We hire out bench soldering equipment to electronics assemblers, by the week or the month. We need a desktop robot that moves a soldering iron over boards held in a fixture. Units are knocked about, moved often and used by people who are new to them.

1. Volume is 400 a year. This is a middle-priced product: purchase cost matters, but so does cost of repair.
2. Soldering field 300 x 300 mm, with 100 mm of tool travel in height.
3. Speed 600 mm/s across the field and 200 mm/s up and down. The tip returns to a joint within 0.05 mm.
4. It carries 8 kg of fixture and work, and 5 kg at the tool.
5. It fits a bench space 600 mm wide, 600 mm deep and 900 mm high, moving parts included and leads excluded. Two people lift it: 45 kg at most.
6. It takes our 150 W irons (22 mm barrel, 6-pole push-pull socket in the back of the handle), which have their own controller with a 6-pole GX16 lead. Solder comes through a 3 mm tube from a separate feeder.
7. The tip presses with 4 to 8 N and gives way by at least 4 mm if a board sits high.
8. Our fixtures screw down with M4 on a 50 mm grid.
9. Mains is 230 V, with 385 W of rated supply for motion and control. Pendant, and start box with guard contacts, each use a 15-pole D-sub.
10. An emergency stop cuts motor power, and the tool must not drop. Fixed covers keep fingers from the drives (ISO 13857).
11. Covers survive a hand leaning on them with 150 N. Flux fume and solder splashes are normal.
12. Between hires, we must change an iron with one key, and reach drives, guides and electronics without taking the main structure apart.

**Design reasoning**

**What the numbers ask of each axis**

The moving masses are estimates: table 2.5 kg, head 4.9 kg, tool slide with iron 1.9 kg. With the payloads, the table axis (Y) moves 10.5 kg, the cross axis (X) 11.8 kg and the vertical axis (Z) 6.9 kg. Z must lift 68 N before it accelerates anything. At 600 mm/s the loaded table carries ½ x 10.5 x 0.6² = 1.9 J into its end stop, and the head 2.1 J.

**Fixed bridge, moving table**

A cantilever arm leaves the bench more open. But the same beam held at one end sags 16 times as far under an end load as it does on two supports with the load in the middle. A travelling bridge needs less depth, but it would carry columns, beam and head at 600 mm/s.

I choose a fixed bridge. The table runs fore and aft beneath it, the head crosses it, and the slide moves vertically. The 230 mm plate with 304 mm between hard stops sweeps 534 mm, which the 600 mm depth allows. The columns stand 400 mm apart.

**Belts across, a screw for height**

A 10 mm lead screw would need 3,600 rpm for 600 mm/s, where a stepper has little torque left. A 20-tooth pulley of 3 mm pitch moves 60 mm a turn, so 600 rpm is enough. The 57 mm motor gives about 0.7 N m there: 0.7 / 0.00955 = 73 N, taken as 70 N. That accelerates the table at 6.7 m/s² and the head at 5.9 m/s², before friction. Each belt run is set to 70 N, so the motor shaft carries 140 N against its 150 N rating. The tension must be set with a gauge, as 75 N a run is the most that this allows.

Z is different, because it must hold its load with the power off. A 0.5 N m brake on a belt wheel of that size would hold 52 N, less than the 68 N weight. On a 12 mm ball screw of 10 mm lead the same brake holds 2π x 0.5 / 0.01 = 314 N, friction ignored. At 1,200 rpm the motor's 0.35 N m gives about 195 N at 90% efficiency.

**Guiding a tool that hangs forward**

The iron's axis is about 180 mm ahead of the beam's rail seats. A 5 kg payload there puts 49 x 180 / 84 = 105 N on each of the two 15 mm rails, which lie 84 mm apart, besides what the head's own weight adds. Y has a pair at the same spacing. Z has one, with two ball blocks.

The X carriage reaches round the beam's front cover with two 10 mm arms, so the rails stay behind a plain cover. The back plate bolts to these arms and carries the whole Z unit.

Fingers must not follow the arms in, and a finger parts a brush. Plain openings would be 11.6 mm high at the upper arm and 11.3 mm wide along the beam's underside. So the edges of the beam's top and rear covers run in grooves in the carriage, which narrows both openings to 8 mm. The grooves leave 6.4 mm of the upper arm and 5 mm of the carriage's plate. With all 11.8 kg reckoned at the tool, the lower arm pushes with 116 x 180 / 146 = 143 N, 10.4 mm from its groove, and carries 58 N at 24.5 mm. That makes 2.9 N m, or 8 N/mm² in a section of 86 x 5 mm, and the groove lets the arm's end sag by less than 0.01 mm more.

**A tip that gives way**

The iron's split holder rides on a 9 mm rail, with 5 mm of travel between a pin and a spring seat. The spring is 5 mm across, of 0.4 mm wire, and gives 0.27 N/mm. It adds 1.35 N at rest and 2.7 N at full float to the iron's weight, so the tip presses with about 5 to 6.5 N. The wire guide is screwed to the holder, so the solder keeps its aim while the iron floats.

**A base that survives being carried**

The deck is 1.5 mm sheet, too thin to hold a bridge square. Under it lies a welded frame of 3 mm channels. Four M6 screws enter each column from below. One dowel stands in a round hole and the other in a slot, so their spacing may vary. The Y bed is located in the same rear channel, and the dowel holes and slots for both are milled in one set-up after welding.

**Making 400 a year**

- Columns, beam core, Y bed, Z slide, front panel and front cover are sawn from their own aluminium sections. The columns alone use 2 x 0.503 m x 400 = 402 m a year. Screw ports and the cable duct come with the section. The dies are not costed.
- Sheet covers, tray and brackets are laser-cut and bent, which needs no special tooling. Pressed-in nuts carry the threads in thin sheet.
- Carriages, plates and housings are milled from 6061-T6, with related seats and dowel holes made in one set-up.
- Small round parts are turned from C45.
- Rails, motors, belts, ball screw, bearings, supplies and switches are bought.

**Power, stop and cables**

A 350 W supply at 36 V feeds three stepper drivers, and a 35 W supply at 24 V feeds the control. The emergency stop and the guard each have contacts on both sides of a relay coil. Opening either cuts the 36 V and drops the brake.

The head's cables climb inside the right column and pass through a drag chain of 38 mm radius, 7.6 times the thickest cable. The iron's 4 mm cable rolls in a loop of 30 mm radius between the back plate and the slide.

**Assembly and service**

The Y unit is built on its bed and dowelled through the deck to the frame. The bridge is built on a bench and bolted on, and then the Z unit goes onto its carriage. Tray, rear panel and front panel close the base, and the tool comes last.

- Iron: pull one plug, loosen one screw, lift it out.
- X belt and rails: with two screws out, the front cover slides out sideways behind the head. To tighten or change the belt, the posts behind the cover come off too, two screws each.
- Y belt and rails: remove the fixture plate, then the cover with the spine under it, four screws each time.
- Z rail and screw: lift off the head cover, after the feed arm's two screws and four of its own.
- Control board and two drivers: behind the front panel, four screws. The third driver is behind the rear panel.
- X motor: behind the beam's rear cover, seven screws. Its own screws are reached from the front, as for the belt.
- Supplies, relay and Y motor: the tray comes off from below with nine screws, once the front panel is off and the leads are disconnected. The Y motor's own screws are under the table cover.

**Check against the brief**

1. Volume: processes chosen for 400 a year. Price and cost of repair: not costed, which has to be done before release.
2. Field and height: met, 300 x 300 x 100 mm. The tip works from 3 to 103 mm above the plate. The field covers the whole plate, but its centre is 26 mm ahead of the plate's.
3. Speed: met by calculation, 600 and 200 mm/s. Return within 0.05 mm: to be tested. One microstep is 60 / 6,400 = 0.009 mm, but belt stretch adds to it. There are no encoders, so a stalled axis loses its place until it is homed.
4. Payloads: met for drive force. Stiffness with 8 kg at the plate's edge is to be tested.
5. Space: met with the plate alone, 530 x 545 x 790 mm, though a fixture as deep as the field would sweep 604 mm between the hard stops. At the ends of travel the feed arm passes the base's left side by 57 mm and the table passes its rear by 17 mm, so neighbours must stay clear. The guard on the start box's contacts must enclose both overhangs but leave the emergency stop and the keys outside. It must lift off for carrying, as only 45 - 41 = 4 kg is left for it, the slide's cover and the carrying locks. Can your fixtures stay under 600 - 304 = 296 mm deep, less the guard's walls and the 7 mm that each rubber stop gives in a crash? Mass: 41 kg estimated without these, to be weighed. Knocks and carrying: not shown. The model has no lock for table and head, which can slide into their stops when the unit is tilted, so locks must be added.
6. Iron and solder tube: met, with a 22 mm split clamp, 6-pole push-pull plug and GX16 socket, and a clamp and gland nut for the 3 mm tube.
7. Tip force: 5 to 6.5 N by calculation, to be tested. Float: met, 5 mm, if pressing on a level board takes up no more than 1 mm of it. The model's demonstration presses 2 mm, which must come down to 1 mm.
8. Fixture grid: met, 5 x 5 M4 holes 50 mm apart.
9. Supply and sockets: met, 350 + 35 = 385 W and two 15-pole D-subs.
10. Stop: met as wired, but a single relay cuts the 36 V, and its circuit's performance level (ISO 13850 asks for c at least) has to be worked out. Holding: met by calculation, 314 N against 68 N, but how far the tool sinks before the brake grips is to be tested. Finger protection: missed. The slots beside the table cover, for the cables, for the head's upper arm and along the beam's underside are 8 mm wide, which ISO 13857 allows with 20 mm to the danger. The belts lie over 50 mm in, but the table's saddle, the X carriage and the chain's bracket run in the slots themselves, so the guard must cover these too. The slide's channel, 88 mm wide and 32 mm deep, is open below, so fingers can reach the ball screw there; it needs a cover, one that leaves the iron's plug free to be pulled. A plate across the channel isn't enough: with the slide down, fingers would pass over it from behind, under the fixed guard of the Z stop. The cover's shape, and the way through it for the plug's cable, have to be worked out.
11. Leaning hand: met by calculation at the middle of the table cover, otherwise to be tested. At mid-span, 150 N bends the front cover about 1.5 mm (348 mm span, 1,260 mm⁴), and the carriage is 1.8 mm behind it. With a 6 mm spine the table cover would sag about 1.1 mm, and over a plain saddle its skirt would have only 1 mm, so a moving table might rub. The spine is therefore 8 mm thick with narrow windows, and the saddle is grooved under the skirt, which leaves 2 mm. Spine and cover have a stiffness of 287 + 180 = 467 N m², so at mid-span they sag 150 x 0.476³ / (48 x 467) = 0.0007 m, or 0.7 mm. Pushed near an edge, both covers also twist; that sum is still to be done, and a cover that would rub made stiffer. The cover's top stays 5 mm below the fixture plate. Fume and splashes: wipers, bearing shields, grommets and overlapping covers are the only seals, and the base's air intake has no filter, so this is to be tested.
12. Service: met for access, and the iron takes one 2.5 mm key.

The model that follows doesn't yet have the guard, the slide's cover or the carrying locks. All three hold up its release: the first two protect hands, and the locks protect the unit when it is moved.

design.py (build123d, millimetres) builds the pieces and their assembly, and ends with product, the parts list, where each made piece names the folder of its shop programs. Its other words: bodies: what moves as one, the first standing still; joins: how the copies of a body hold; joints: a tree, each at 0 in the pose drawn; stops: copies that meet at the end of a range; couples: gears, screws, belts and cables; springs: their two ends; cables: drawn only; order: each copy with the way it comes from, and how far; show: about six seconds of the product at work; slings: cloth or cord fast to two bodies; carries: the load of its use; yearly: how many are made in a year; spec: the ratings, loads, sizes and flows of such a product; drives: what moves each axis; tools: tool points with their payload. Part 1 of 4:

FILE: design.py
"""Desktop Cartesian soldering robot, 300 x 300 x 100 mm: a fixed bridge, a belt-driven table (Y) and head (X), and a ball-screw slide (Z)."""

import math
from functools import cache

from build123d import *


# ---------------------------------------------------------------- stock and holes
SKIN, SHEET, PLATE, FRAME = 1.2, 1.5, 2, 3  # sheet thicknesses; each is bent to an inside radius of one thickness
PITCH = {3: 0.5, 4: 0.7, 5: 0.8, 6: 1, 8: 1.25}
CLEAR, FINE, COARSE = {3: 3.4, 4: 4.5, 5: 5.5, 6: 6.6, 8: 9}, {5: 5.3}, {5: 5.8, 6: 7}  # clearance holes, ISO 273
SINK = {3: (6.2, 3.3), 4: (7.5, 4.4), 5: (9.5, 5.4)}  # counterbores for ISO 4762: diameter, depth
CLINCH_HOLE, CLINCH_BODY = {3: 4.2, 4: 5.4, 5: 6.4}, {3: (6.3, 1.5), 4: (7.9, 2), 5: (8.7, 2)}  # self-clinching nuts carry every thread in thin sheet
DOWEL_TIGHT, DOWEL_FREE, DOWEL_IN, DOWEL_OUT = 3.98, 4.02, 7.5, 4.5  # ISO 2338 4 x 12: its holes, and its length in each
DOWEL_SLOT = 6  # length of the slot that takes the second dowel of a pair, so that their distance may stray
LEAD_IN, EDGE, CORNER = 0.5, 0.3, 2  # chamfers on bores that take a part and on small turned pieces; upright corners of milled blocks
LEAD_HOLE, DECK_LEAD_HOLE = 6.6, 9  # for a sensor's lead and its plug
STEEL, TRAY_STEEL, FRAME_STEEL, BAR_STEEL = "steel DC01", "galvanised steel DX51D", "mild steel S235", "steel C45"
PROFILE, ALUMINIUM, SHEET_ALLOY, FILM, PAD_RUBBER, SPRING_WIRE = "aluminium 6063-T6", "aluminium 6061-T6", "aluminium 5052-H32", "PET", "rubber NBR", "spring steel"

# ---------------------------------------------------------------- base; y = 0 is the columns' front, z = 0 the deck
WIDTH, FRONT, REAR, BASE_H = 470, -390, 130, 90
FOOT_D, FOOT_H = 30, 15
DECK = FOOT_H + BASE_H
INSIDE = WIDTH / 2 - SHEET
NOSE, NOSE_BEVEL, NOSE_WALL = 15, 12, 3.5
NOSE_PLAY = 0.3  # at each end of the front panel, for the powder and the shell's bends; the screws close it
NOSE_GROOVE = (-72, -68, 1.5)  # from, to, depth
NOSE_PORTS = [(8, -20), (8, -84)]  # screw ports of the front panel
SOCKET_X, SWITCH_X, FITTING_Z = -157, 171, -66
FITTING_CUT, FITTING_R = (38, 26), 3.5
STRIP_X, STRIP_W, STRIP_REAR, STRIP_T = 210, 36, -70, 0.5
STOP_Y, BUTTON_Y, PANEL_HOLE = -93, [-172 - 35 * i for i in range(4)], 16.2  # 16 mm panel switches
DECK_SCREWS = [(x, 116) for x in (-178, -102, 102, 178)]
CLEANER_HOLES = [(-160, -140), (-178, -200)]  # M4, for a tip cleaner
MEMBER_H, MEMBER_L, REAR_MEMBER, FRONT_MEMBER = 22, WIDTH - 4 * SHEET, (-10, 128), (-363, -313)  # welded frame under the deck
STRINGER_X, STRINGER_W = 110, 40
FRAME_STUDS = [(x, sum(FRONT_MEMBER) / 2) for x in (-220, 220)]  # flush in the deck; the front member's ends hang on them, next to the side walls
MOTOR_PLUG = 6  # a motor's plug stands so far out of its side
MOTOR_WINDOW, DUCT_WINDOW = (64, 64 + MOTOR_PLUG), (24, 44)  # through deck and frame
FLOOR = -BASE_H + SHEET  # top of the tray
TRAY_FRONT, TRAY_LIP, TRAY_SIDE = -372, 9, 22
TRAY_SCREW_Y, TRAY_SCREW_Z = (-340, -125, 90), -77
FEET = [(x, y) for x in (-205, 205) for y in (-335, 85)]
AIR_SLOTS = (72, -348, 18, 10, 28, 4)  # intake in the tray: x, y, count, pitch, length, width
PANEL_FOOT, PANEL_SCREW_X, PANEL_SCREW_Z = 22, (-140, 0, 190), -16  # rear panel
INLET_AT, INLET_CUT, INLET_PITCH = (-185, -50), (29, 33), 40  # IEC 60320 C14
FAN_AT, FAN_SIZE, FAN_T, FAN_PITCH = (75, -54), 50, 15, 40
PORT_AT, PORT_CUT, PORT_PITCH = (-80, -50), (27, 11.5), 33.3  # D-sub 15
IRON_SOCKET_AT = (150, -46)
MOTOR_SUPPLY_AT, MOTOR_SUPPLY_HOLES = (-150, -60), [(x, y) for x in (-25, 25) for y in (-75, 75)]
LOGIC_SUPPLY_AT, LOGIC_SUPPLY_HOLES = (-40, -118), [(0, -27.5), (0, 27.5)]
SUPPLY_THREAD = 3  # the most that a screw may enter either supply
DRIVERS_AT, DRIVER_TURNS, DRIVER_HOLES = [(145, 35), (25, -270), (110, -270)], (0, 180, 180), [(0, -56), (0, 56)]  # X behind the rear panel, Y and Z behind the front one
RELAY_AT, LIMITER_AT, RELAY_HOLES = (50, -120), (110, -120), [(0, -30), (0, 30)]
EARTH_AT, DECK_EARTH, PANEL_EARTH, FRAME_EARTH = (-140, 85), (-60, -60), (-140, -45), (-175, -15)  # studs in tray, deck and rear panel; screw in the rear member's flange
LUG_T, LUG_L, WASHER_T, LOCK_WASHER_T = 1, 16, 0.8, 0.5
BOARD_AT, BOARD_SIZE, BOARD_CORNER, BOARD_T, STANDOFF_H = (-105, -305), (160, 100), 2, 1.6, 10  # just behind the front panel, which comes off for service
BOARD_HOLES = [(x, y) for x in (-75, 0, 75) for y in (-45, 45)]
BOARD_PLUGS = {  # the middle of each socket on the motion board
    "supply": (-65.5, 42), "fan": (-56.5, 42), "relay": (-44, 42), "stop": (-27, 42), "brake": (-11.5, 42),
    "sensor y": (16, 42), "sensor x": (34, 42), "sensor z": (52, 42),
    "driver x": (72, 24), "driver y": (72, 0.75), "driver z": (72, -22.5),
    "pendant": (-56, -42), "port": (-28, -42), **{f"button {i}": (14 + 14 * i, -42) for i in range(4)}}

# ---------------------------------------------------------------- what the axes share; u runs along an axis, v across, w out from the motor's face
WEB, CHANNEL, FACE, SEAT = 6, 31, 13, 12  # bed's web, half width of the belt channel, bed's face, rail seat
RAIL_W, RAIL_H, RAIL_PITCH, RAIL_V, GROOVE_W = 15, 10, 40, 42, 15.1  # MGN15
GUIDE_H, BLOCK_L, BLOCK_W, BLOCK_HOLES, BLOCK_THREAD = 16, 42, 32, (20, 25), 4  # MGN15C
UNDER, CARRIAGE_T = SEAT + GUIDE_H, 8  # underside and thickness of a carriage
TOP = UNDER + CARRIAGE_T
MOTOR_W, MOTOR_PITCH, PILOT_D, SHAFT_D, SHAFT_FLAT = 56.4, 47.14, 38.1, 8, 3.5  # NEMA 23
MOTOR_L, Z_MOTOR_L, BRAKE_L, TENSION = 56, 45, 30, 4  # lengths; travel in the slots that set 70 N in each run of the belt
TEETH, BELT_PITCH, PULLEY_D, FLANGE_D, FLANGE_T = 20, 3, 18.34, 22, 1  # HTD 3M, pulley and idler alike
BELT_W, BELT_T, BELT_MID = 15, 1.3, 17.25
Y_BELT, X_BELT, CLAMP_U = 804, 774, -9.5  # pitch lengths; the middle between the wheels, where the clamp stands at mid travel
(Y_MOTOR_U, Y_IDLER_U), (X_MOTOR_U, X_IDLER_U) = ([CLAMP_U + s * (belt - TEETH * BELT_PITCH) / 4 for s in (1, -1)] for belt in (Y_BELT, X_BELT))
WHEEL_W, WHEEL_H, HUB_H = 8, 18.5, 6  # lower flange, height over the flanges, pulley's hub
IDLER_SLEEVE, IDLER_RECESS = (5, 8, 16), 13  # the inner rings with their spacer: bore, outside, height; the room for the screw's head
CLAMP_L, CLAMP_V, CLAMP_H = 18, (-2, 17), 19
CLAMP_BACK, CLAMP_RECESS, CLAMP_SINK = 3, (19, 25), 2  # the clamp's back stands so far up in a recess of its carriage; the counterbores over it
CLAMP_SLOT, CLAMP_DEPTH, CLAMP_TEETH, CLAMP_TOOTH_D = 3, 16, 6, 2
CLAMP_HOLES, CLAMP_SET_U, CLAMP_SET_DEPTH = [(-5, 3), (5, 3)], (-4.5, 4.5), 6
SENSOR_V, SENSOR_PITCH, SENSOR_EAR = 72, 19, 2.5
FLAG_L, FLAG_FOOT, FLAG_H, FLAG_HOLES = 16, 12, 8.5, [(-4.5, -7.5), (4.5, -7.5)]
STROKE, Z_STROKE, OVERRUN = 300, 100, 2  # the software limits act OVERRUN before the bumpers

# ---------------------------------------------------------------- Y axis
Y_MID, Y_POSE = -120, -135
Y_COVER_L, Y_COVER_W, Y_COVER_H, Y_SKIRT = 496, 182, 48, 11
SPINE_W, SPINE_T, SPINE_WINDOW, SPINE_PITCH = 136, 8, (142, 40), 156  # carries the cover between the end blocks
FINGER_SLOT = 8  # ISO 13857: a slot this narrow keeps a finger from what lies 20 behind it
BED_L, BED_W, BED_SIDE, BED_WALL, Y_RAIL_L = 488, 176, Y_COVER_H - Y_SKIRT - FINGER_SLOT, 3, 450
BED_SCREWS, BED_DOWELS = [(u, v) for u in (-226, 226) for v in (-20, 20)], [(122, 0), (236, 0)]  # the dowels stand in the member that also takes the columns'
SADDLE_L, SADDLE_W, Y_BLOCK_U, RISER_STEP = 130, 210, 44, 1
WING_V, WING_RELIEF = 82, 2  # the saddle is thinner where it runs in the slots
TABLE, TABLE_T, TABLE_W, GRID, GRID_N = 230, 10, 53, 50, 5  # fixture plate: size, thickness, underside, M4 grid
RISER_L, RISER_T, RISER_V, RISER_FOOT_U, RISER_TOP_U, RISER_DOWEL_U = 140, 10, 100, 40, 62, 25
RISER_H = TABLE_W - TOP + RISER_STEP
END_T, END_W, END_SCREW_V, END_SINK, COVER_SCREW_V = 12, 134, 54, 7.5, 62  # end blocks
Y_BUMPER, Y_BUMPER_W = (15, 15, 10), 31  # diameter, height, M4 stud; its axis. It takes the loaded table's 1.9 J in 7 mm, and the clamp is 12 or more from the wheels
END_U = STROKE / 2 + OVERRUN + SADDLE_L / 2 + Y_BUMPER[1] + END_T / 2
END_H = Y_COVER_H - SKIN - SPINE_T - FACE

# ---------------------------------------------------------------- bridge and X axis
COLUMN_T, COLUMN_D, BEAM_TOP, BEAM_MID = 35, 130, 610, 518
SPAN, COLUMN_X, COLUMN_H = WIDTH - 2 * COLUMN_T, (WIDTH - COLUMN_T) / 2, BEAM_TOP - PLATE - DECK
COLUMN_WALLS, COLUMN_BAR, COLUMN_BARS, COLUMN_PORT, COLUMN_WEB = (5, 3), 12, (20, 110), 8, 41  # inner and other walls, screw bars
DUCT, DUCT_COVER, DUCT_SCREW_Y, DUCT_SCREW_Z = (73, 97), (62, 108), (68.5, 101.5), (15, 185)  # cable duct in each column's inner face
ACCESS_D = 11  # over the beam screws
X_MOTOR_Y, X_POSE, X_RAIL_L = 48, 15, 396
CORE_V, CORE_BACK, CORE_WALL, CORE_BAR = (-62, BEAM_TOP - SKIN - BEAM_MID), -22, 3, 6
CORE_PORT_V, CORE_PORT_W, CORE_DOWEL_W = (-56, 82), (-1, -16), -8.5
CORE_SCREW_U, CORE_SCREW_Y = (-150, 0, 150), 41  # for the top and rear covers
COVER_Y, COVER_GAP = 2, 0.5  # the beam's sheet covers stand back from the columns' faces, and clear of what they meet
BRACKET_Y = COVER_Y + SKIN
FASCIA_T, FASCIA_D, FASCIA_RIB = 2, 9, 4  # wall, depth, and the rib along each edge
FASCIA_Y = BRACKET_Y - FASCIA_T
FASCIA_SCREW = (174, 30)
BRACKET_H, BRACKET_LEGS, BRACKET_HOLE = 110, (34, 16), (8.3, 45)  # the rear cover's brackets
POST_W, POST_T = 30, 8  # the fascia's posts, flat enough for the carriage to pass behind them
CORE_REAR = X_MOTOR_Y - CORE_BACK
CHAIN_GAP = (CORE_REAR + 1, CORE_REAR + 1 + FINGER_SLOT)  # between the top and rear covers; the chain's bracket and the cables pass it in one row
CARRIAGE_L, CARRIAGE_W, BLOCK_U, ARM_T, ARM_W, ARM_SCREW_U, ARM_DOWEL_U = 86, 156, 22, 10, 58, 35, 23  # the arms leave room to draw the fascia out
X_BUMPER, NOTCH_W = (16, 30), 44  # 90 Shore A: it takes the loaded head's 2.1 J in 3.3 mm, and the clamp is 4.5 or more from the wheels
NOTCH_U = SPAN / 2 - STROKE / 2 - OVERRUN - X_BUMPER[0]
ARM_V, ARM_PLAY = (CARRIAGE_W - ARM_T) / 2, 0.8
FASCIA_H = CARRIAGE_W - 2 * (ARM_T + ARM_PLAY)
TOP_LIP, LIP_Y, SOFFIT_Y = BEAM_TOP - BEAM_MID - FASCIA_H / 2 - FINGER_SLOT, 9.5, FASCIA_Y + FASCIA_D + FINGER_SLOT  # the top cover's lip and the rear cover's lower edge, each a finger slot from the fascia
EDGE_ROOM, SOFFIT_ROOM = 4, 3  # width of the X carriage's grooves for these two edges; depth of the lower groove
CHAIN_Y, CHAIN_Z, CHAIN_R, CHAIN_SIZE, CHAIN_LINK, CHAIN_WALL = 88, 488, 38, (27, 15), 20, 2.5
CHAIN_END, CHAIN_TONGUE, CHAIN_HOLE = 4, 18, 7  # where its links end, from the beam's and the head's middle
CHAIN_TRAY_X, CHAIN_TRAY_W, CHAIN_TRAY_V = (-195, 30), 36, -46
CHAIN_TRAY_SCREWS = [(x, CHAIN_TRAY_V) for x in (-160, -80, 0)]

# ---------------------------------------------------------------- head and Z axis; here u is up and v is to the left
HEAD_W, HEAD_FRONT, HEAD_STEP, HEAD_REAR, HEAD_BEVEL = 100, -106, X_MOTOR_Y - ARM_W, 105, 10
HEAD_BOTTOM, HEAD_SHOULDER, HEAD_TOP = 477, 614, 790
VENTS = (54, 768, 70, 4, 13, 9)  # y, first z, length, width, pitch, count
Z_MID, Z_POSE, Z_RAIL_L, BACK_T, Z_BUMPER = 550, 20, 190, 10, 4
BACK_W, BACK_FOOT = HEAD_W - 2 * SKIN, BEAM_MID - CARRIAGE_W / 2 - 3 - Z_MID
Z_END = Z_STROKE / 2 + OVERRUN + CARRIAGE_L / 2 + Z_BUMPER  # housing and stop, from the middle of the travel
HEAD_SCREW_U = (-60, 140)
Z_SENSOR_V, Z_CARRIAGE_W, LOOP_WINDOW = 32, 56, (85, -39, 24, 10)  # the window for the iron's cable: u, v, length, width
SCREW_W, SCREW_D, LEAD, SCREW_L = 57, 12, 10, 162  # ball screw: its axis, diameter, lead, length below the bearings
NUT_D, NUT_L, NUT_FLANGE, NUT_PCD, NUT_ANGLES = 24, 30, (40, 30, 10), 32, (30, 150, 210, 330)  # DIN 69051 flange
NUT_BLOCK, NUT_SINK = (52, 60), 9  # width and height; depth of its counterbores
NUT_BLOCK_SCREWS, NUT_BLOCK_DOWELS, SLIDE_DOWELS = ([(u, v) for u in rows for v in (-20.5, 20.5)] for rows in ((-22, 8), (-7,), (20,)))  # dowels to the carriage and to the slide
HOUSING_W, HOUSING_H, HOUSING_LIP, HOUSING_WINDOW = 60, 62, 3, (24, 34, 37)  # window: width, height, middle
HOUSING_SCREWS, HOUSING_DOWELS = [(x, z) for x in (-20, 20) for z in (10, 42)], [(0, 10), (0, 42)]
SCREW_BEARING, RETAINER, RETAINER_PCD, COLLAR = (8, 22, 7), (17, 37, 4), 29, (8.05, 12, 4.5)  # 708A, a pair matched face to face; bore, outside, height
BEARING_TOP = HOUSING_LIP + 2 * SCREW_BEARING[2]
SEAT_TOP = BEARING_TOP - 0.4  # the outer rings stand proud, so that the retainer always presses them
LOCK_NUT = (14, 17.5, 6.5)  # RN8: across flats, across corners, height
COUPLING, COUPLING_Z, SCREW_END_D = (25, 25), 29, 6.35
STOP_BLOCK, STOP_SCREW_V = (11, 32, 25), (-9, 9)
GUARD_W, GUARD_H, GUARD_D, GUARD_SCREW_W = BACK_W - 1, 40, 41, (6, 19)  # shuts the stop in, from the back plate to the slide's legs and up into the head cover
CHAIN_ARM_SCREWS = [(u, -CHAIN_END - CHAIN_TONGUE / 2) for u in (80, 92)]  # of the chain bracket
EYE_AT, EYE, EYE_RIM = (32, sum(CHAIN_GAP) / 2, HEAD_SHOULDER + 3 - HEAD_BOTTOM), (22, 9), 3  # in the chain bracket's wing, over the middle of the beam's slot; the metal round it
WING_FRONT, BEND_RELIEF = 55, (5, 15)  # the wing's front edge; the notch that parts it from the bracket's leg, ahead of and below the bend
SLIDE_W, SLIDE_D, SLIDE_WEB, SLIDE_LEG, SLIDE_BEVEL, SLIDE_FRONT, SLIDE_FOOT = 94, 40, 8, 3, 6, 95, -173
SLIDE_SCREWS = [(u, v) for u in (-22, 20) for v in (-9, 9)]
BAR_W, BAR_H, BAR_T, BAR_PAD = 104, 15, 10, (46, 52)
BAR_SCREWS, TOOL_U, TOOL_SQUARE = [(7.5, -31.5), (7.5, 31.5), (40, 0)], 23, 30  # from the slide's foot; tool face: four M4 on a 30 mm square
BUSH, BUSH_SEAT_D, BUSH_OUT, TOOL_DOWEL_V = (19, 21.98), 22.01, 4, 21  # a hollow pilot and a dowel stand out of both faces of the bar, and locate slide and tool plate
TOOL_PLATE, SPARE_HOLES = (-78, 27, 57, 8), [(-71, -23), (-71, 23)]  # from and to (from the tool face's middle), width, thickness; M4, for a fume nozzle
HOLDER_U, HOLDER_H, HOLDER_W, HOLDER_D, HOLDER_SLIT, IRON_D, IRON_BACK = -74, 38, 28, 39, 6, 22, 18
PINCH_AT = (-16, 10)  # from the iron's axis and the holder's underside
IRON_TIP, TIP_D = -105, 2  # from the holder's underside
FLOAT, FLOAT_GROOVE, FLOAT_PLAY = 5, 1, 0.05  # the holder rides up so far against a spring; the grooves that locate its rail and block
FLOAT_RAIL, FLOAT_RAIL_Z, FLOAT_RAIL_HOLES = (36, 9, 6.5), 23, [(-10, 0), (10, 0)]  # MGN9, on the holder's back
FLOAT_BLOCK, FLOAT_BLOCK_HOLES, FLOAT_SINK = (28.9, 20, 10), (10, 15), 3.5  # MGN9C, on the tool plate; depth of the plate's counterbores
SPRING_D, SPRING_WIRE_D, SPRING_COILS, SPRING_FREE, SPRING_FITTED = 5, 0.4, 10, 20, 15  # 0.27 N/mm: with the iron's weight the tip presses 5 to 6.5 N
SPRING_SEAT, SPRING_W, SPRING_BORE, SEAT_SCREW_V = (15, FLOAT_BLOCK[1], 11.5), 6.5, 5.5, (-6.5, 6.5)
IRON_OUT = IRON_BACK + FLOAT_BLOCK[2] - 2 * FLOAT_GROOVE  # the iron's axis, from the tool plate
LUG_Y, LUG_H, GUIDE_X, GUIDE_W = 10, 10, -23, 11  # the holder's lug, and the wire guide that hangs on it
FEED_ANGLE, NEEDLE_GAP, LIP_OUT = 30, 10, 80  # the wire comes from behind at this angle to the iron; needle's end and guide's lip, from the tip's rear edge
LIP_HOLE, NOZZLE_WASHER = 10, (6.4, 18, 1.6)  # the nozzle shifts 2 mm each way under its wide washers
ARM_U, ARM_H, ARM_POST, ARM_REACH, ARM_SCREWS_U = 13, 13, (44, 12), 90, (35, 50)  # feed-tube arm on the head's left side
TUBE_CLAMP, TUBE_CLAMP_V, TUBE_CLAMP_HOLES, TUBE_D, TUBE_GROOVE = (13, 22, 6), 60, (-6, 6), 3, 2.7

# ---------------------------------------------------------------- frames
UP, DOWN, LEFT, RIGHT, FORE, AFT = (0, 0, 1), (0, 0, -1), (-1, 0, 0), (1, 0, 0), (0, -1, 0), (0, 1, 0)
STAND, HANG = (Align.CENTER, Align.CENTER, Align.MIN), (Align.CENTER, Align.CENTER, Align.MAX)
BASE, TRAY, BEAM = Pos(0, 0, DECK), Pos(0, 0, DECK + FLOOR), Pos(0, 0, BEAM_MID)
Y_AXIS = Plane((0, Y_MID, DECK), x_dir=AFT, z_dir=UP).location
X_AXIS = Plane((0, X_MOTOR_Y, BEAM_MID), x_dir=RIGHT, z_dir=FORE).location
Z_AXIS = Plane((X_POSE, HEAD_STEP + FACE - BACK_T, Z_MID), x_dir=UP, z_dir=FORE).location
Y_CAR, X_CAR, Z_CAR = Y_AXIS * Pos(Y_POSE, 0), X_AXIS * Pos(X_POSE, 0), Z_AXIS * Pos(Z_POSE, 0)
HEAD = Pos(X_POSE, 0, HEAD_BOTTOM)
HOUSING = Pos((Z_AXIS * Pos(Z_END, 0, SCREW_W)).position)
NUT = Pos((Z_CAR * Pos(NUT_BLOCK[1] / 2, 0, SCREW_W)).position)
TOOL_BAR = Z_CAR * Pos(SLIDE_FOOT, 0, SLIDE_FRONT)
TOOL_FACE = TOOL_BAR * Pos(TOOL_U, 0, BAR_T)
HOLDER = Pos((TOOL_FACE * Pos(HOLDER_U, 0, TOOL_PLATE[3] + IRON_OUT)).position)
RAIL_ON_HOLDER = Plane((0, IRON_BACK - FLOAT_GROOVE, FLOAT_RAIL_Z), x_dir=UP, z_dir=AFT).location
WIRE_ON_HOLDER = Pos(0, TIP_D / 2, IRON_TIP) * Rot(-FEED_ANGLE, 0, 0)  # its z runs back up the wire
FEED_ARM = Z_AXIS * Pos(ARM_U, HEAD_W / 2, FACE - BACK_T)
TUBE_SEAT = FEED_ARM * Pos(ARM_H / 2, TUBE_CLAMP_V, BACK_T)
PANEL_Y = REAR_MEMBER[1]
CHAIN_TOP, CHAIN_BEND = CHAIN_Z + 2 * CHAIN_R, CHAIN_END + (X_POSE - STROKE / 2 - OVERRUN) / 2


# ---------------------------------------------------------------- features
def facing(points, out):
    """A place at each point, its z pointing out of the metal."""
    return [Plane(point, z_dir=out).location for point in points]


def level(points, z, out=UP):
    return facing([(x, y, z) for x, y in points], out)


def upright(points, y, out):
    return facing([(x, y, z) for x, z in points], out)


def square(a, b):
    return [(i * a / 2, j * b / 2) for i in (-1, 1) for j in (-1, 1)]


def moved(points, *centres):
    return [(x + a, y + b) for a, b in centres for x, y in points]


def circle_of(pcd, angles):
    return [(pcd / 2 * math.cos(math.radians(a)), pcd / 2 * math.sin(math.radians(a))) for a in angles]


def block(x, y, z, mode=Mode.ADD):
    with Locations((sum(x) / 2, sum(y) / 2, sum(z) / 2)):
        Box(abs(x[1] - x[0]), abs(y[1] - y[0]), abs(z[1] - z[0]), mode=mode)


def rod(d, z0, z1, mode=Mode.ADD):
    with Locations((0, 0, min(z0, z1))):
        Cylinder(d / 2, abs(z1 - z0), align=STAND, mode=mode)


def drill(places, d, depth):
    with Locations(*places):
        Cylinder(d / 2, depth, align=HANG, mode=Mode.SUBTRACT)


def drill_blind(places, d, depth):
    drill(places, d, depth)
    with Locations(*[place * Pos(0, 0, -depth) for place in places]):
        Cone(0, d / 2, 0.3 * d, align=HANG, mode=Mode.SUBTRACT)


def tap_blind(places, m, depth):
    drill(places, m, depth)
    drill_blind(places, m - PITCH[m], depth + 3 * PITCH[m])


def ream_blind(places, d, depth):
    drill(places, d, depth + 0.5)
    drill_blind(places, round(d) - 0.2, depth + 1.5)


def counterbore(places, m, through, sink=None):
    drill(places, CLEAR[m], through)
    drill(places, SINK[m][0], sink or SINK[m][1])


def lead_in(places, d):
    with Locations(*places):
        Cone(d / 2, d / 2 + LEAD_IN, LEAD_IN, align=HANG, mode=Mode.SUBTRACT)


def window(places, size, radius, depth):
    with BuildSketch(*[Plane(place) for place in places]) as shape:
        RectangleRounded(*size, radius)
    extrude(shape.sketch, -depth, mode=Mode.SUBTRACT)


def slots(places, length, width, depth):
    with BuildSketch(*[Plane(place) for place in places]) as shape:
        SlotOverall(length, width)
    extrude(shape.sketch, -depth, mode=Mode.SUBTRACT)


def front_view(points, y):
    """Places on a face that looks forward, with their x to the right."""
    return [Plane((x, y, z), x_dir=RIGHT, z_dir=FORE).location for x, z in points]


def bent(plane, middle, t, length):
    """Sheet of thickness t, folded along the line middle and run out along the plane's normal."""
    with BuildSketch(plane) as section:
        with BuildLine():
            FilletPolyline(*middle, radius=1.5 * t)
        trace(line_width=t)
    extrude(section.sketch, length, dir=plane.z_dir)


def prism(plane, corners, length, mode=Mode.ADD):
    with BuildSketch(plane) as section:
        Polygon(*corners, align=None)
    extrude(section.sketch, length, dir=plane.z_dir, mode=mode)


def turned(profile):
    with BuildSketch(Plane.XZ) as section:
        Polygon(*profile, align=None)
    revolve(section.sketch, Axis.Z)


def area(x, y, mode=Mode.ADD, radius=0):
    with Locations((sum(x) / 2, sum(y) / 2)):
        size = abs(x[1] - x[0]), abs(y[1] - y[0])
        RectangleRounded(*size, radius, mode=mode) if radius else Rectangle(*size, mode=mode)


def ports(points, d):
    with Locations(*points):
        Circle(d / 2, mode=Mode.SUBTRACT)


# ---------------------------------------------------------------- hole patterns that two pieces share
def on_deck(points):
    """From the Y axis's u and v to the base's x and y."""
    return [(-v, u + Y_MID) for u, v in points]


def rail_holes(length, *lines):
    count = int((length - RAIL_W) // RAIL_PITCH) + 1
    return [((i - (count - 1) / 2) * RAIL_PITCH, v) for v in lines for i in range(count)]


def flag_at(length, v):
    return (length - FLAG_L) / 2, v


def sensor_at(stroke, length, v):
    return stroke / 2 + length / 2 - 2, v


RAILS = (-RAIL_V, RAIL_V)
Y_BLOCKS, X_BLOCKS, Z_BLOCKS = square(2 * Y_BLOCK_U, 2 * RAIL_V), square(2 * BLOCK_U, 2 * RAIL_V), [(-BLOCK_U, 0), (BLOCK_U, 0)]
Y_FLAG, X_FLAG, Z_FLAG = flag_at(SADDLE_L, SENSOR_V), flag_at(CARRIAGE_L, SENSOR_V), flag_at(CARRIAGE_L, Z_SENSOR_V)
Y_SENSOR, X_SENSOR, Z_SENSOR = sensor_at(STROKE, SADDLE_L, SENSOR_V), sensor_at(STROKE, CARRIAGE_L, SENSOR_V), sensor_at(Z_STROKE, CARRIAGE_L, Z_SENSOR_V)
SENSOR_HOLES = [(0, -SENSOR_PITCH / 2), (0, SENSOR_PITCH / 2)]
MOTOR_HOLES = square(MOTOR_PITCH, MOTOR_PITCH)
COLUMN_SCREWS = [(x + dx, y) for x in (-COLUMN_X, COLUMN_X) for dx in (-COLUMN_PORT, COLUMN_PORT) for y in COLUMN_BARS]
CAP_SCREWS = [(x, y) for x in (-COLUMN_X, COLUMN_X) for y in COLUMN_BARS]
COLUMN_DOWELS = [(x, COLUMN_BARS[0]) for x in (-COLUMN_X, COLUMN_X)]
BEAM_SCREWS = [(X_MOTOR_Y - w, BEAM_MID + v) for v in CORE_PORT_V for w in CORE_PORT_W]
BEAM_DOWELS = [(X_MOTOR_Y - CORE_DOWEL_W, BEAM_MID + v) for v in CORE_PORT_V]
X_LEAD = (X_MOTOR_Y - CORE_DOWEL_W, BEAM_MID + SENSOR_V - 3)  # where the X sensor's lead enters the right column
POST_SCREWS, BRACKET_SCREWS = ([(y, BEAM_MID + s * BRACKET_HOLE[1]) for s in (-1, 1)] for y in (BRACKET_Y + POST_T / 2, COLUMN_D - BRACKET_Y - BRACKET_HOLE[0]))
DUCT_SCREWS = [(y, DECK + z) for y in DUCT_SCREW_Y for z in DUCT_SCREW_Z]
ARM_SCREWS, ARM_DOWELS = square(2 * ARM_SCREW_U, 2 * ARM_V), [(-ARM_DOWEL_U, -ARM_V), (ARM_DOWEL_U, ARM_V)]
END_SCREWS, Y_COVER_SCREWS = square(2 * END_U, 2 * END_SCREW_V), square(2 * END_U, 2 * COVER_SCREW_V)
TABLE_SCREWS, RISER_SCREWS = square(2 * RISER_TOP_U, 2 * RISER_V), square(2 * RISER_FOOT_U, 2 * RISER_V)
TABLE_DOWELS = [(s * RISER_DOWEL_U, RISER_V) for s in (-1, 1)]  # both in one riser
STOP_U = -Z_END - STOP_BLOCK[0] / 2
PANEL_FOOT_Y = PANEL_Y - PANEL_FOOT + 8
TRAY_NUTS = moved(DRIVER_HOLES, *DRIVERS_AT) + moved(RELAY_HOLES, RELAY_AT, LIMITER_AT)
CHAIN_HOLES = [(CHAIN_END + CHAIN_TONGUE / 2, CHAIN_Y + s * CHAIN_HOLE) for s in (-1, 1)]
RETAINER_HOLES = circle_of(RETAINER_PCD, (45, 135, 225, 315))
HEAD_SCREW_Y = HEAD_STEP - BACK_T / 2
GUARD_SCREWS = [(0, w) for w in GUARD_SCREW_W]
FLOAT_U, GROOVE_FLOOR = HOLDER_U + FLOAT_RAIL_Z, TOOL_PLATE[3] - FLOAT_GROOVE
FLOAT_BLOCK_U, FLOAT_PIN_U, SPRING_U = FLOAT_U + FLOAT / 2, FLOAT_U - FLOAT_RAIL[0] / 2 - 4 / 2, FLOAT_U + FLOAT_RAIL[0] / 2
SPRING_SEAT_U = SPRING_U + FLOAT + SPRING_SEAT[0] / 2
FLOAT_SCREWS, SEAT_SCREWS = moved(square(*FLOAT_BLOCK_HOLES), (FLOAT_BLOCK_U, 0)), [(SPRING_SEAT_U, v) for v in SEAT_SCREW_V]
PANEL_NUTS = [(x, PANEL_SCREW_Z + SHEET) for x in PANEL_SCREW_X]
BRACKET_NUTS = [(FASCIA_SCREW[0] - SPAN / 2, s * FASCIA_SCREW[1]) for s in (-1, 1)]
FAN_SCREWS = moved(square(FAN_PITCH, FAN_PITCH), FAN_AT)
INLET_SCREWS, PORT_SCREWS = (moved([(-pitch / 2, 0), (pitch / 2, 0)], middle) for pitch, middle in ((INLET_PITCH, INLET_AT), (PORT_PITCH, PORT_AT)))


def on_back_plate(points):
    """From the X carriage's u and v to the Z axis's."""
    return [(BEAM_MID + v - Z_MID, -u) for u, v in points]


# ---------------------------------------------------------------- base
def bridge_holes(z, t):
    """What passes through both the deck and the frame's rear member."""
    drill(level(COLUMN_SCREWS, z), COARSE[6], t)
    drill(level(on_deck([Y_SENSOR]), z), DECK_LEAD_HOLE, t)
    window([Pos(0, Y_MID + Y_MOTOR_U - MOTOR_PLUG / 2, z)], MOTOR_WINDOW, 5, t)
    window([Pos(COLUMN_X - 2, sum(DUCT) / 2 - 12, z)], DUCT_WINDOW, 5, t)


def make_base_shell():
    side, nose = (WIDTH - SHEET) / 2, FRONT + NOSE
    with BuildPart() as shell:
        bent(Plane.XZ.offset(-REAR), [(-side, -BASE_H), (-side, -SHEET / 2), (side, -SHEET / 2), (side, -BASE_H)], SHEET, REAR - FRONT)
        prism(Plane.YZ.offset(-WIDTH / 2), [(nose, 0), (FRONT, 0), (FRONT, -NOSE_BEVEL), (FRONT + NOSE_BEVEL - 4, -4), (nose, -4)], WIDTH, Mode.SUBTRACT)
        bridge_holes(0, SHEET)
        drill(level(DECK_SCREWS, 0), CLEAR[4], SHEET)
        drill(level(COLUMN_DOWELS + on_deck(BED_SCREWS + BED_DOWELS), 0), CLEAR[5], SHEET)
        drill(level(CLEANER_HOLES, 0), CLINCH_HOLE[4], SHEET)
        drill(level([DECK_EARTH] + FRAME_STUDS, 0), 4, SHEET)
        drill(level(on_deck([(Y_IDLER_U, 0)]), 0), CLEAR[6], SHEET)
        drill(level([(STRIP_X, y) for y in [STOP_Y] + BUTTON_Y], 0), PANEL_HOLE, SHEET)
        side_holes = [(FRONT + y, z) for y, z in NOSE_PORTS] + [(y, TRAY_SCREW_Z) for y in TRAY_SCREW_Y]
        drill(facing([(WIDTH / 2, y, z) for y, z in side_holes], RIGHT), CLEAR[4], WIDTH)
    return shell.part


def front_panel_section():
    """Across the panel: x runs back from its face, y up from the deck."""
    low, high, deep = NOSE_GROOVE
    inner = NOSE_BEVEL + NOSE_WALL * math.sqrt(2)
    with BuildSketch() as section:
        Polygon((0, -BASE_H), (NOSE + 2, -BASE_H), (NOSE + 2, 3 - BASE_H), (NOSE_WALL, 3 - BASE_H), (NOSE_WALL, NOSE_WALL - inner), (inner - NOSE_WALL, -NOSE_WALL),
                (NOSE, -NOSE_WALL), (NOSE, 0), (NOSE_BEVEL, 0), (0, -NOSE_BEVEL), align=None)
        area((0, deep), (low, high), Mode.SUBTRACT)
        for x, y in NOSE_PORTS:
            area((0, x + 4), (y - 4, y + 4), radius=2)
        ports(NOSE_PORTS, 4 - PITCH[4])
    return section.sketch


def make_front_panel():
    half = INSIDE - NOSE_PLAY
    with BuildPart() as panel:
        extrude(Plane.YZ.offset(-half) * front_panel_section(), 2 * half, dir=RIGHT)
        for s, out in ((-1, LEFT), (1, RIGHT)):
            drill(facing([(s * half, y, z) for y, z in NOSE_PORTS], out), 4, 12)
        window(front_view([(SOCKET_X, FITTING_Z), (SWITCH_X, FITTING_Z)], 0), FITTING_CUT, FITTING_R, NOSE_WALL)
    return panel.part


def channel(sides, length):
    """A frame member: a channel along x, its back at z = 0."""
    near, far = sides[0] + FRAME / 2, sides[1] - FRAME / 2
    bent(Plane.YZ.offset(-length / 2), [(near, -MEMBER_H), (near, -FRAME / 2), (far, -FRAME / 2), (far, -MEMBER_H)], FRAME, length)


def make_rear_member():
    """A hole and a slot locate the bridge, and another pair the Y bed, square to it."""
    bed_hole, bed_slot = on_deck(BED_DOWELS)
    with BuildPart() as member:
        channel(REAR_MEMBER, MEMBER_L)
        bridge_holes(0, FRAME)
        drill(level([COLUMN_DOWELS[0], bed_hole], 0), DOWEL_FREE, FRAME)
        slots([Pos(COLUMN_DOWELS[1]), Pos(bed_slot) * Rot(0, 0, 90)], DOWEL_SLOT, DOWEL_FREE, FRAME)
        drill(level(DECK_SCREWS, 0) + upright(PANEL_NUTS, PANEL_Y, AFT) + upright([FRAME_EARTH], REAR_MEMBER[0], FORE), CLINCH_HOLE[4], FRAME)
        drill(level(on_deck(BED_SCREWS[2:]), 0), CLINCH_HOLE[5], FRAME)
    return member.part


def make_front_member():
    with BuildPart() as member:
        channel(FRONT_MEMBER, MEMBER_L)
        drill(level(on_deck(BED_SCREWS[:2]), 0), CLINCH_HOLE[5], FRAME)
        drill(level(FRAME_STUDS, 0), CLEAR[5], FRAME)
    return member.part


def make_stringer():
    with BuildPart() as stringer:
        channel((-STRINGER_W / 2, STRINGER_W / 2), REAR_MEMBER[0] - FRONT_MEMBER[1])
    return stringer.part


def make_base_tray():
    side, corner = INSIDE - SHEET / 2, 2 * SHEET + 1
    x, y, count, pitch, length, width = AIR_SLOTS
    with BuildPart() as tray:
        bent(Plane.XZ.offset(-PANEL_Y), [(-side, TRAY_SIDE - SHEET), (-side, -SHEET / 2), (side, -SHEET / 2), (side, TRAY_SIDE - SHEET)], SHEET, PANEL_Y - TRAY_FRONT - corner)
        bent(Plane.YZ.offset(corner - INSIDE), [(TRAY_FRONT + SHEET / 2, TRAY_LIP - SHEET), (TRAY_FRONT + SHEET / 2, -SHEET / 2), (0, -SHEET / 2)], SHEET, 2 * (INSIDE - corner))
        drill(level(FEET, 0), CLEAR[8], SHEET)
        drill(level(moved(MOTOR_SUPPLY_HOLES, MOTOR_SUPPLY_AT) + [(u, PANEL_FOOT_Y) for u in PANEL_SCREW_X], 0), CLEAR[4], SHEET)
        drill(level(moved(LOGIC_SUPPLY_HOLES, LOGIC_SUPPLY_AT), 0), CLEAR[3], SHEET)
        drill(level(TRAY_NUTS, 0), CLINCH_HOLE[4], SHEET)
        drill(level(moved(BOARD_HOLES, BOARD_AT), 0), CLINCH_HOLE[3], SHEET)
        drill(level([EARTH_AT], 0), 4, SHEET)
        drill(facing([(INSIDE, v, TRAY_SCREW_Z - FLOOR) for v in TRAY_SCREW_Y], RIGHT), CLINCH_HOLE[4], 2 * INSIDE)
        slots([Pos(x + (i - (count - 1) / 2) * pitch, y) * Rot(0, 0, 90) for i in range(count)], length, width, SHEET)
    return tray.part


def make_rear_panel():
    """Its inner face is y = 0; heights are from the deck."""
    half = INSIDE - 2 * SHEET
    with BuildPart() as panel:
        bent(Plane.YZ.offset(-half), [(SHEET / 2, -SHEET), (SHEET / 2, FLOOR + SHEET / 2), (-PANEL_FOOT, FLOOR + SHEET / 2)], SHEET, 2 * half)
        drill(front_view([(x, PANEL_SCREW_Z) for x in PANEL_SCREW_X] + FAN_SCREWS, 0), CLEAR[4], SHEET)
        drill(level([(x, PANEL_FOOT_Y - PANEL_Y) for x in PANEL_SCREW_X], FLOOR + SHEET), CLINCH_HOLE[4], SHEET)
        drill(front_view([IRON_SOCKET_AT], 0), PANEL_HOLE, SHEET)
        drill(front_view([PANEL_EARTH], 0), 4, SHEET)
        window(front_view([INLET_AT], 0), INLET_CUT, 1, SHEET)
        window(front_view([PORT_AT], 0), PORT_CUT, 1, SHEET)
        drill(front_view(INLET_SCREWS + PORT_SCREWS, 0), CLEAR[3], SHEET)
        for z, length in ((-18, 22), (-12, 38), (-6, 44), (0, 46), (6, 44), (12, 38), (18, 22)):
            slots(front_view(moved([(0, z)], FAN_AT), 0), length, 4, SHEET)
    return panel.part


def make_control_strip():
    with BuildPart() as strip:
        with BuildSketch():
            area((-STRIP_W / 2, STRIP_W / 2), (FRONT + NOSE + 1, STRIP_REAR), radius=2)
            ports([(0, y) for y in [STOP_Y] + BUTTON_Y], PANEL_HOLE)
        extrude(amount=STRIP_T)
    return strip.part


def make_motion_board():
    with BuildPart() as board:
        with BuildSketch():
            RectangleRounded(*BOARD_SIZE, BOARD_CORNER)
            ports(BOARD_HOLES, 3.2)
        extrude(amount=BOARD_T)
    return board.part


# ---------------------------------------------------------------- pieces of both belt axes
def bed_features(length, rail_length, sensor, motor_u, idler_u):
    """Rail seats, tensioning slots for the motor, the idler's thread and the hole for the home sensor's lead."""
    for v in RAILS:
        block((-length / 2, length / 2), (v - GROOVE_W / 2, v + GROOVE_W / 2), (SEAT, FACE), Mode.SUBTRACT)
    drill(level(rail_holes(rail_length, *RAILS), SEAT), 3, SEAT - WEB)
    slots([Pos(motor_u, 0, WEB)], PILOT_D + 0.2 + TENSION, PILOT_D + 0.2, WEB)
    slots([Pos(u, v, WEB) for u, v in moved(MOTOR_HOLES, (motor_u, 0))], CLEAR[4] + TENSION, CLEAR[4], WEB)
    drill([Pos(idler_u, 0, WEB)], 5, WEB)
    drill(level([sensor], FACE), LEAD_HOLE, FACE - WEB)


def carriage_holes(blocks, flag, clamp=True):
    """Counterbores over the ball blocks and the belt clamp, the clamp's recess, and the flag's threads; the underside is z = 0."""
    counterbore(level(moved(square(*BLOCK_HOLES), *blocks), CARRIAGE_T), 3, CARRIAGE_T)
    if clamp:
        window([Pos(CLAMP_U, sum(CLAMP_V) / 2, CLAMP_BACK)], CLAMP_RECESS, 3.5, CLAMP_BACK)
        counterbore(level(moved(CLAMP_HOLES, (CLAMP_U, 0)), CARRIAGE_T), 3, CARRIAGE_T, CLAMP_SINK)
    drill(level(moved(FLAG_HOLES, flag), CARRIAGE_T), 3, CARRIAGE_T)


CLAMP_SLOT_V = (PULLEY_D + CLAMP_SLOT) / 2
CLAMP_GROOVES = [((i - (CLAMP_TEETH - 1) / 2) * BELT_PITCH, PULLEY_D / 2 - 0.3) for i in range(CLAMP_TEETH)]


def make_belt_clamp():
    """The belt lies in the slot, its teeth in the grooves; two set screws, tightened to 0.5 N m, press a steel plate on its back."""
    with BuildPart() as clamp:
        block((-CLAMP_L / 2, CLAMP_L / 2), CLAMP_V, (-CLAMP_H, CLAMP_BACK))
        drill(level(CLAMP_GROOVES, -CLAMP_H, DOWN), CLAMP_TOOTH_D, CLAMP_DEPTH)
        block((-CLAMP_L / 2, CLAMP_L / 2), (CLAMP_SLOT_V - CLAMP_SLOT / 2, CLAMP_SLOT_V + CLAMP_SLOT / 2), (-CLAMP_H, CLAMP_DEPTH - CLAMP_H), Mode.SUBTRACT)
        tap_blind(level(CLAMP_HOLES, CLAMP_BACK), 3, 10)
        tap_blind(upright([(u, BELT_MID - UNDER) for u in CLAMP_SET_U], CLAMP_V[1], AFT), 3, CLAMP_SET_DEPTH)
    return clamp.part


def make_clamp_plate():
    with BuildPart() as plate:
        with BuildSketch():
            RectangleRounded(CLAMP_L, CLAMP_DEPTH, 1)
        extrude(amount=SHEET)
    return plate.part


IDLER_COLLAR, IDLER_BORE, SHIM_T = (14, 1.5), 5.1, 0.5  # the foot's wide part, and its bore; the shim under the idler's screw
IDLER_TOP = WHEEL_W + IDLER_SLEEVE[2]


def make_idler_foot():
    """One screw clamps shim, the idler's inner rings and this foot to the bed."""
    with BuildPart() as foot:
        rod(IDLER_COLLAR[0], 0, IDLER_COLLAR[1])
        rod(IDLER_SLEEVE[1], 0, WHEEL_W - WEB)
        rod(IDLER_BORE, 0, WHEEL_W - WEB, Mode.SUBTRACT)
    return foot.part


def make_sensor_flag():
    with BuildPart() as flag:
        bent(Plane.YZ.offset(-FLAG_L / 2), [(-FLAG_FOOT, -SKIN / 2), (0, -SKIN / 2), (0, -FLAG_H)], SKIN, FLAG_L)
        drill(level(FLAG_HOLES, 0), CLEAR[3], SKIN)
    return flag.part


# ---------------------------------------------------------------- Y axis
def y_bed_section():
    side = BED_W / 2
    with BuildSketch() as section:
        area((-CHANNEL - 5, CHANNEL + 5), (0, WEB))
        for s in (-1, 1):
            area((s * CHANNEL, s * side), (WEB, FACE))
            area((s * (side - BED_WALL), s * side), (0, BED_SIDE))
    return section.sketch


def make_y_bed():
    with BuildPart() as bed:
        extrude(Plane.YZ.offset(-BED_L / 2) * y_bed_section(), BED_L, dir=RIGHT)
        bed_features(BED_L, Y_RAIL_L, Y_SENSOR, Y_MOTOR_U, Y_IDLER_U)
        drill(level(moved(SENSOR_HOLES, Y_SENSOR), FACE), 3, FACE - WEB)
        drill(level(END_SCREWS, FACE), 4, FACE - WEB)
        drill(level(BED_SCREWS, WEB), COARSE[5], WEB)
        drill(level(BED_DOWELS, WEB), DOWEL_TIGHT, WEB)
        drill(upright([(Y_POSE + CLAMP_U + u, BELT_MID) for u in CLAMP_SET_U], BED_W / 2, AFT), CLEAR[5], BED_WALL)  # a straight driver reaches the belt clamp's screws
    return bed.part


def make_y_saddle():
    with BuildPart() as saddle:
        Box(SADDLE_L, SADDLE_W, CARRIAGE_T, align=STAND)
        for s in (-1, 1):
            block((-SADDLE_L / 2, SADDLE_L / 2), (s * (RISER_V - RISER_T / 2), s * SADDLE_W / 2), (CARRIAGE_T - RISER_STEP, CARRIAGE_T), Mode.SUBTRACT)
            block((-SADDLE_L / 2, SADDLE_L / 2), (s * WING_V, s * SADDLE_W / 2), (0, WING_RELIEF), Mode.SUBTRACT)
            block((-SADDLE_L / 2, SADDLE_L / 2), (s * WING_V, s * (RISER_V - RISER_T / 2 - 2)), (CARRIAGE_T - RISER_STEP, CARRIAGE_T), Mode.SUBTRACT)  # room for the cover's skirt to sag
        carriage_holes(Y_BLOCKS, Y_FLAG)
        drill(level(RISER_SCREWS, CARRIAGE_T), FINE[5], CARRIAGE_T)
    return saddle.part


def make_riser():
    with BuildPart() as riser:
        Box(RISER_L, RISER_T, RISER_H, align=STAND)
        drill(level([(s * u, 0) for s in (-1, 1) for u in (RISER_FOOT_U, RISER_TOP_U)], RISER_H), 5, RISER_H)
        ream_blind(level([(s * RISER_DOWEL_U, 0) for s in (-1, 1)], RISER_H), DOWEL_TIGHT, DOWEL_IN)
    return riser.part


def make_fixture_plate():
    with BuildPart() as plate:
        with BuildSketch():
            RectangleRounded(TABLE, TABLE, CORNER)
            with GridLocations(GRID, GRID, GRID_N, GRID_N):
                Circle(4 / 2, mode=Mode.SUBTRACT)
        extrude(amount=TABLE_T)
        counterbore(level(TABLE_SCREWS, TABLE_T), 5, TABLE_T)
        drill(level(TABLE_SCREWS, TABLE_T), COARSE[5], TABLE_T)
        ream_blind(level(TABLE_DOWELS[:1], 0, DOWN), DOWEL_FREE, DOWEL_OUT)
        slots([Pos(*TABLE_DOWELS[1], DOWEL_OUT + 0.5)], DOWEL_SLOT, DOWEL_FREE, DOWEL_OUT + 0.5)
    return plate.part


def make_end_block():
    with BuildPart() as end:
        Box(END_T, END_W, END_H, align=STAND)
        counterbore(level([(0, -END_SCREW_V), (0, END_SCREW_V)], END_H), 4, END_H, END_SINK)
        tap_blind(level([(0, -COVER_SCREW_V), (0, COVER_SCREW_V)], END_H), 3, 8)
        drill(facing([(END_T / 2, 0, Y_BUMPER_W - FACE)], RIGHT), 4, END_T)
    return end.part

def make_cover_spine():
    with BuildPart() as spine:
        with BuildSketch():
            RectangleRounded(2 * END_U + END_T, SPINE_W, 3)
            with GridLocations(SPINE_PITCH, 0, 3, 1):
                RectangleRounded(*SPINE_WINDOW, 10, mode=Mode.SUBTRACT)
            ports(Y_COVER_SCREWS, CLEAR[3])
        extrude(amount=SPINE_T)
    return spine.part


def make_y_cover():
    side, end, top, corner = (Y_COVER_W - SKIN) / 2, (Y_COVER_L - SKIN) / 2, Y_COVER_H - SKIN / 2, 2 * SKIN + 0.6
    with BuildPart() as cover:
        bent(Plane.YZ.offset(corner - Y_COVER_L / 2), [(-side, Y_COVER_H - Y_SKIRT), (-side, top), (side, top), (side, Y_COVER_H - Y_SKIRT)], SKIN, Y_COVER_L - 2 * corner)
        bent(Plane.XZ.offset(corner - Y_COVER_W / 2), [(-end, COVER_GAP), (-end, top), (end, top), (end, COVER_GAP)], SKIN, Y_COVER_W - 2 * corner)
        drill(level(Y_COVER_SCREWS, Y_COVER_H), CLEAR[3], SKIN)
    return cover.part


# ---------------------------------------------------------------- bridge and X axis
def column_section(side):
    """The column on that side (-1 left, 1 right): its thick wall and its duct face the middle."""
    inner, (thick, wall) = -side * COLUMN_T / 2, COLUMN_WALLS
    across = (inner + side * thick, side * (COLUMN_T / 2 - wall))
    (front, rear), bar = COLUMN_BARS, COLUMN_BAR / 2
    with BuildSketch() as section:
        area((-COLUMN_T / 2, COLUMN_T / 2), (0, COLUMN_D), radius=1)
        for room in ((wall, front - bar), (front + bar, COLUMN_WEB - wall / 2), (COLUMN_WEB + wall / 2, rear - bar), (rear + bar, COLUMN_D - wall)):
            area(across, room, Mode.SUBTRACT)
        area((inner, across[0]), DUCT, Mode.SUBTRACT)
        ports([(x, y) for x in (-COLUMN_PORT, COLUMN_PORT) for y in COLUMN_BARS], 6 - PITCH[6])
        ports([(0, y) for y in COLUMN_BARS], 4 - PITCH[4])
    return section.sketch


def make_column(side):
    inward, outward = (-side, 0, 0), (side, 0, 0)
    inside = lambda points: facing([(-side * COLUMN_T / 2, y, z - DECK) for y, z in points], inward)
    with BuildPart() as column:
        extrude(column_section(side), COLUMN_H, dir=UP)
        drill(level([(x, y) for x in (-COLUMN_PORT, COLUMN_PORT) for y in COLUMN_BARS], 0, DOWN), 6, 18)
        drill(level([(0, COLUMN_BARS[0])], 0, DOWN), DOWEL_TIGHT, DOWEL_IN + 0.5)
        drill(level([(0, y) for y in COLUMN_BARS], COLUMN_H), 4, 10)
        drill(inside(BEAM_SCREWS), CLEAR[6], COLUMN_WALLS[0])
        if side > 0:
            drill(inside([X_LEAD]), LEAD_HOLE, COLUMN_WALLS[0])
        drill(inside(BEAM_DOWELS), DOWEL_FREE, COLUMN_WALLS[0])
        drill(inside(POST_SCREWS + BRACKET_SCREWS + DUCT_SCREWS), 3, COLUMN_WALLS[0])
        drill(facing([(side * COLUMN_T / 2, y, z - DECK) for y, z in BEAM_SCREWS], outward), ACCESS_D, COLUMN_WALLS[1])
    return column.part


def make_left_column():
    return make_column(-1)


def make_right_column():
    return make_column(1)


def make_column_cap():
    with BuildPart() as cap:
        with BuildSketch():
            area((-COLUMN_T / 2, COLUMN_T / 2), (0, COLUMN_D), radius=1)
            ports([(0, y) for y in COLUMN_BARS], CLEAR[4])
        extrude(amount=PLATE)
    return cap.part


def make_duct_cover():
    """Flat: x is the column's y, and y the height above the deck."""
    with BuildPart() as cover:
        with BuildSketch():
            area(DUCT_COVER, (COVER_GAP, BEAM_MID - FASCIA_H / 2 - DECK), radius=1)
            ports([(y, z - DECK) for y, z in DUCT_SCREWS], CLEAR[3])
        extrude(amount=SKIN)
    return cover.part


def beam_core_section():
    with BuildSketch() as section:
        area((-CHANNEL, CHANNEL), (0, WEB))
        for s, edge, port in zip((-1, 1), CORE_V, CORE_PORT_V):
            area((s * CHANNEL, edge), (CORE_BACK, FACE))
            area((s * (CHANNEL + CORE_WALL), port - s * CORE_BAR), (CORE_BACK + CORE_WALL, WEB), Mode.SUBTRACT)
        ports([(v, w) for v in CORE_PORT_V for w in CORE_PORT_W], 6 - PITCH[6])
        ports([(v, CORE_DOWEL_W) for v in CORE_PORT_V], 4 - PITCH[4])
    return section.sketch


def make_beam_core():
    near, far = moved(SENSOR_HOLES, X_SENSOR)
    with BuildPart() as core:
        extrude(Plane.YZ.offset(-SPAN / 2) * beam_core_section(), SPAN, dir=RIGHT)
        bed_features(SPAN, X_RAIL_L, X_SENSOR, X_MOTOR_U, X_IDLER_U)
        drill(level([near], FACE), 3, FACE - WEB)
        tap_blind(level([far], FACE), 3, 6.5)
        for s, out in ((-1, LEFT), (1, RIGHT)):
            drill(facing([(s * SPAN / 2, v, w) for v in CORE_PORT_V for w in CORE_PORT_W], out), 6, 17)
            drill(facing([(s * SPAN / 2, v, CORE_DOWEL_W) for v in CORE_PORT_V], out), DOWEL_TIGHT, DOWEL_IN + 0.5)
        for v, out in zip(CORE_V, (FORE, AFT)):
            tap_blind(upright([(u, X_MOTOR_Y - CORE_SCREW_Y) for u in CORE_SCREW_U], v, out), 3, 6.5)
        drill(level(CHAIN_TRAY_SCREWS, CORE_BACK, DOWN), 3, CORE_WALL)
    return core.part


def beam_sheet(middle):
    bent(Plane.YZ.offset(COVER_GAP - SPAN / 2), middle, SKIN, SPAN - 2 * COVER_GAP)


def beam_fascia_section():
    """Its ribs carry a hand's push over the beam's whole span."""
    half = FASCIA_H / 2
    with BuildSketch() as section:
        area((FASCIA_Y, FASCIA_Y + FASCIA_D), (-half, half), radius=1)
        area((BRACKET_Y, BRACKET_Y + FASCIA_D), (FASCIA_RIB - half, half - FASCIA_RIB), Mode.SUBTRACT, radius=1)
    return section.sketch


def make_beam_fascia():
    with BuildPart() as cover:
        extrude(Plane.YZ.offset(COVER_GAP - SPAN / 2) * beam_fascia_section(), SPAN - 2 * COVER_GAP, dir=RIGHT)
        drill(front_view([(s * FASCIA_SCREW[0], FASCIA_SCREW[1]) for s in (-1, 1)], FASCIA_Y), CLEAR[3], FASCIA_T)
    return cover.part


def make_beam_top_cover():
    y, top = LIP_Y, BEAM_TOP - BEAM_MID
    with BuildPart() as cover:
        beam_sheet([(y, top - TOP_LIP), (y, top - SKIN / 2), (CHAIN_GAP[0], top - SKIN / 2)])
        drill(level([(x, CORE_SCREW_Y) for x in CORE_SCREW_U], top), CLEAR[3], SKIN)
    return cover.part


def make_beam_rear_cover():
    y, top, bottom = COLUMN_D - COVER_Y - SKIN / 2, CORE_V[1] + SKIN / 2, CORE_V[0] - SKIN / 2
    with BuildPart() as cover:
        beam_sheet([(CHAIN_GAP[1], top), (y, top), (y, bottom), (SOFFIT_Y, bottom)])
        drill(front_view(square(2 * FASCIA_SCREW[0], 2 * FASCIA_SCREW[1]), y - SKIN / 2), CLEAR[3], SKIN)
        drill(level([(x, CORE_SCREW_Y) for x in CORE_SCREW_U], CORE_V[0]), CLEAR[3], SKIN)
    return cover.part


def make_cover_bracket():
    """Its corner is the origin: the long leg lies behind the rear cover, the short one on a column."""
    with BuildPart() as bracket:
        bent(Plane.XY.offset(-BRACKET_H / 2), [(-BRACKET_LEGS[0], SHEET / 2), (-SHEET / 2, SHEET / 2), (-SHEET / 2, BRACKET_LEGS[1])], SHEET, BRACKET_H)
        drill(front_view(BRACKET_NUTS, 0), CLINCH_HOLE[3], SHEET)
        drill(facing([(0, BRACKET_HOLE[0], s * BRACKET_HOLE[1]) for s in (-1, 1)], RIGHT), CLEAR[3], SHEET)
    return bracket.part
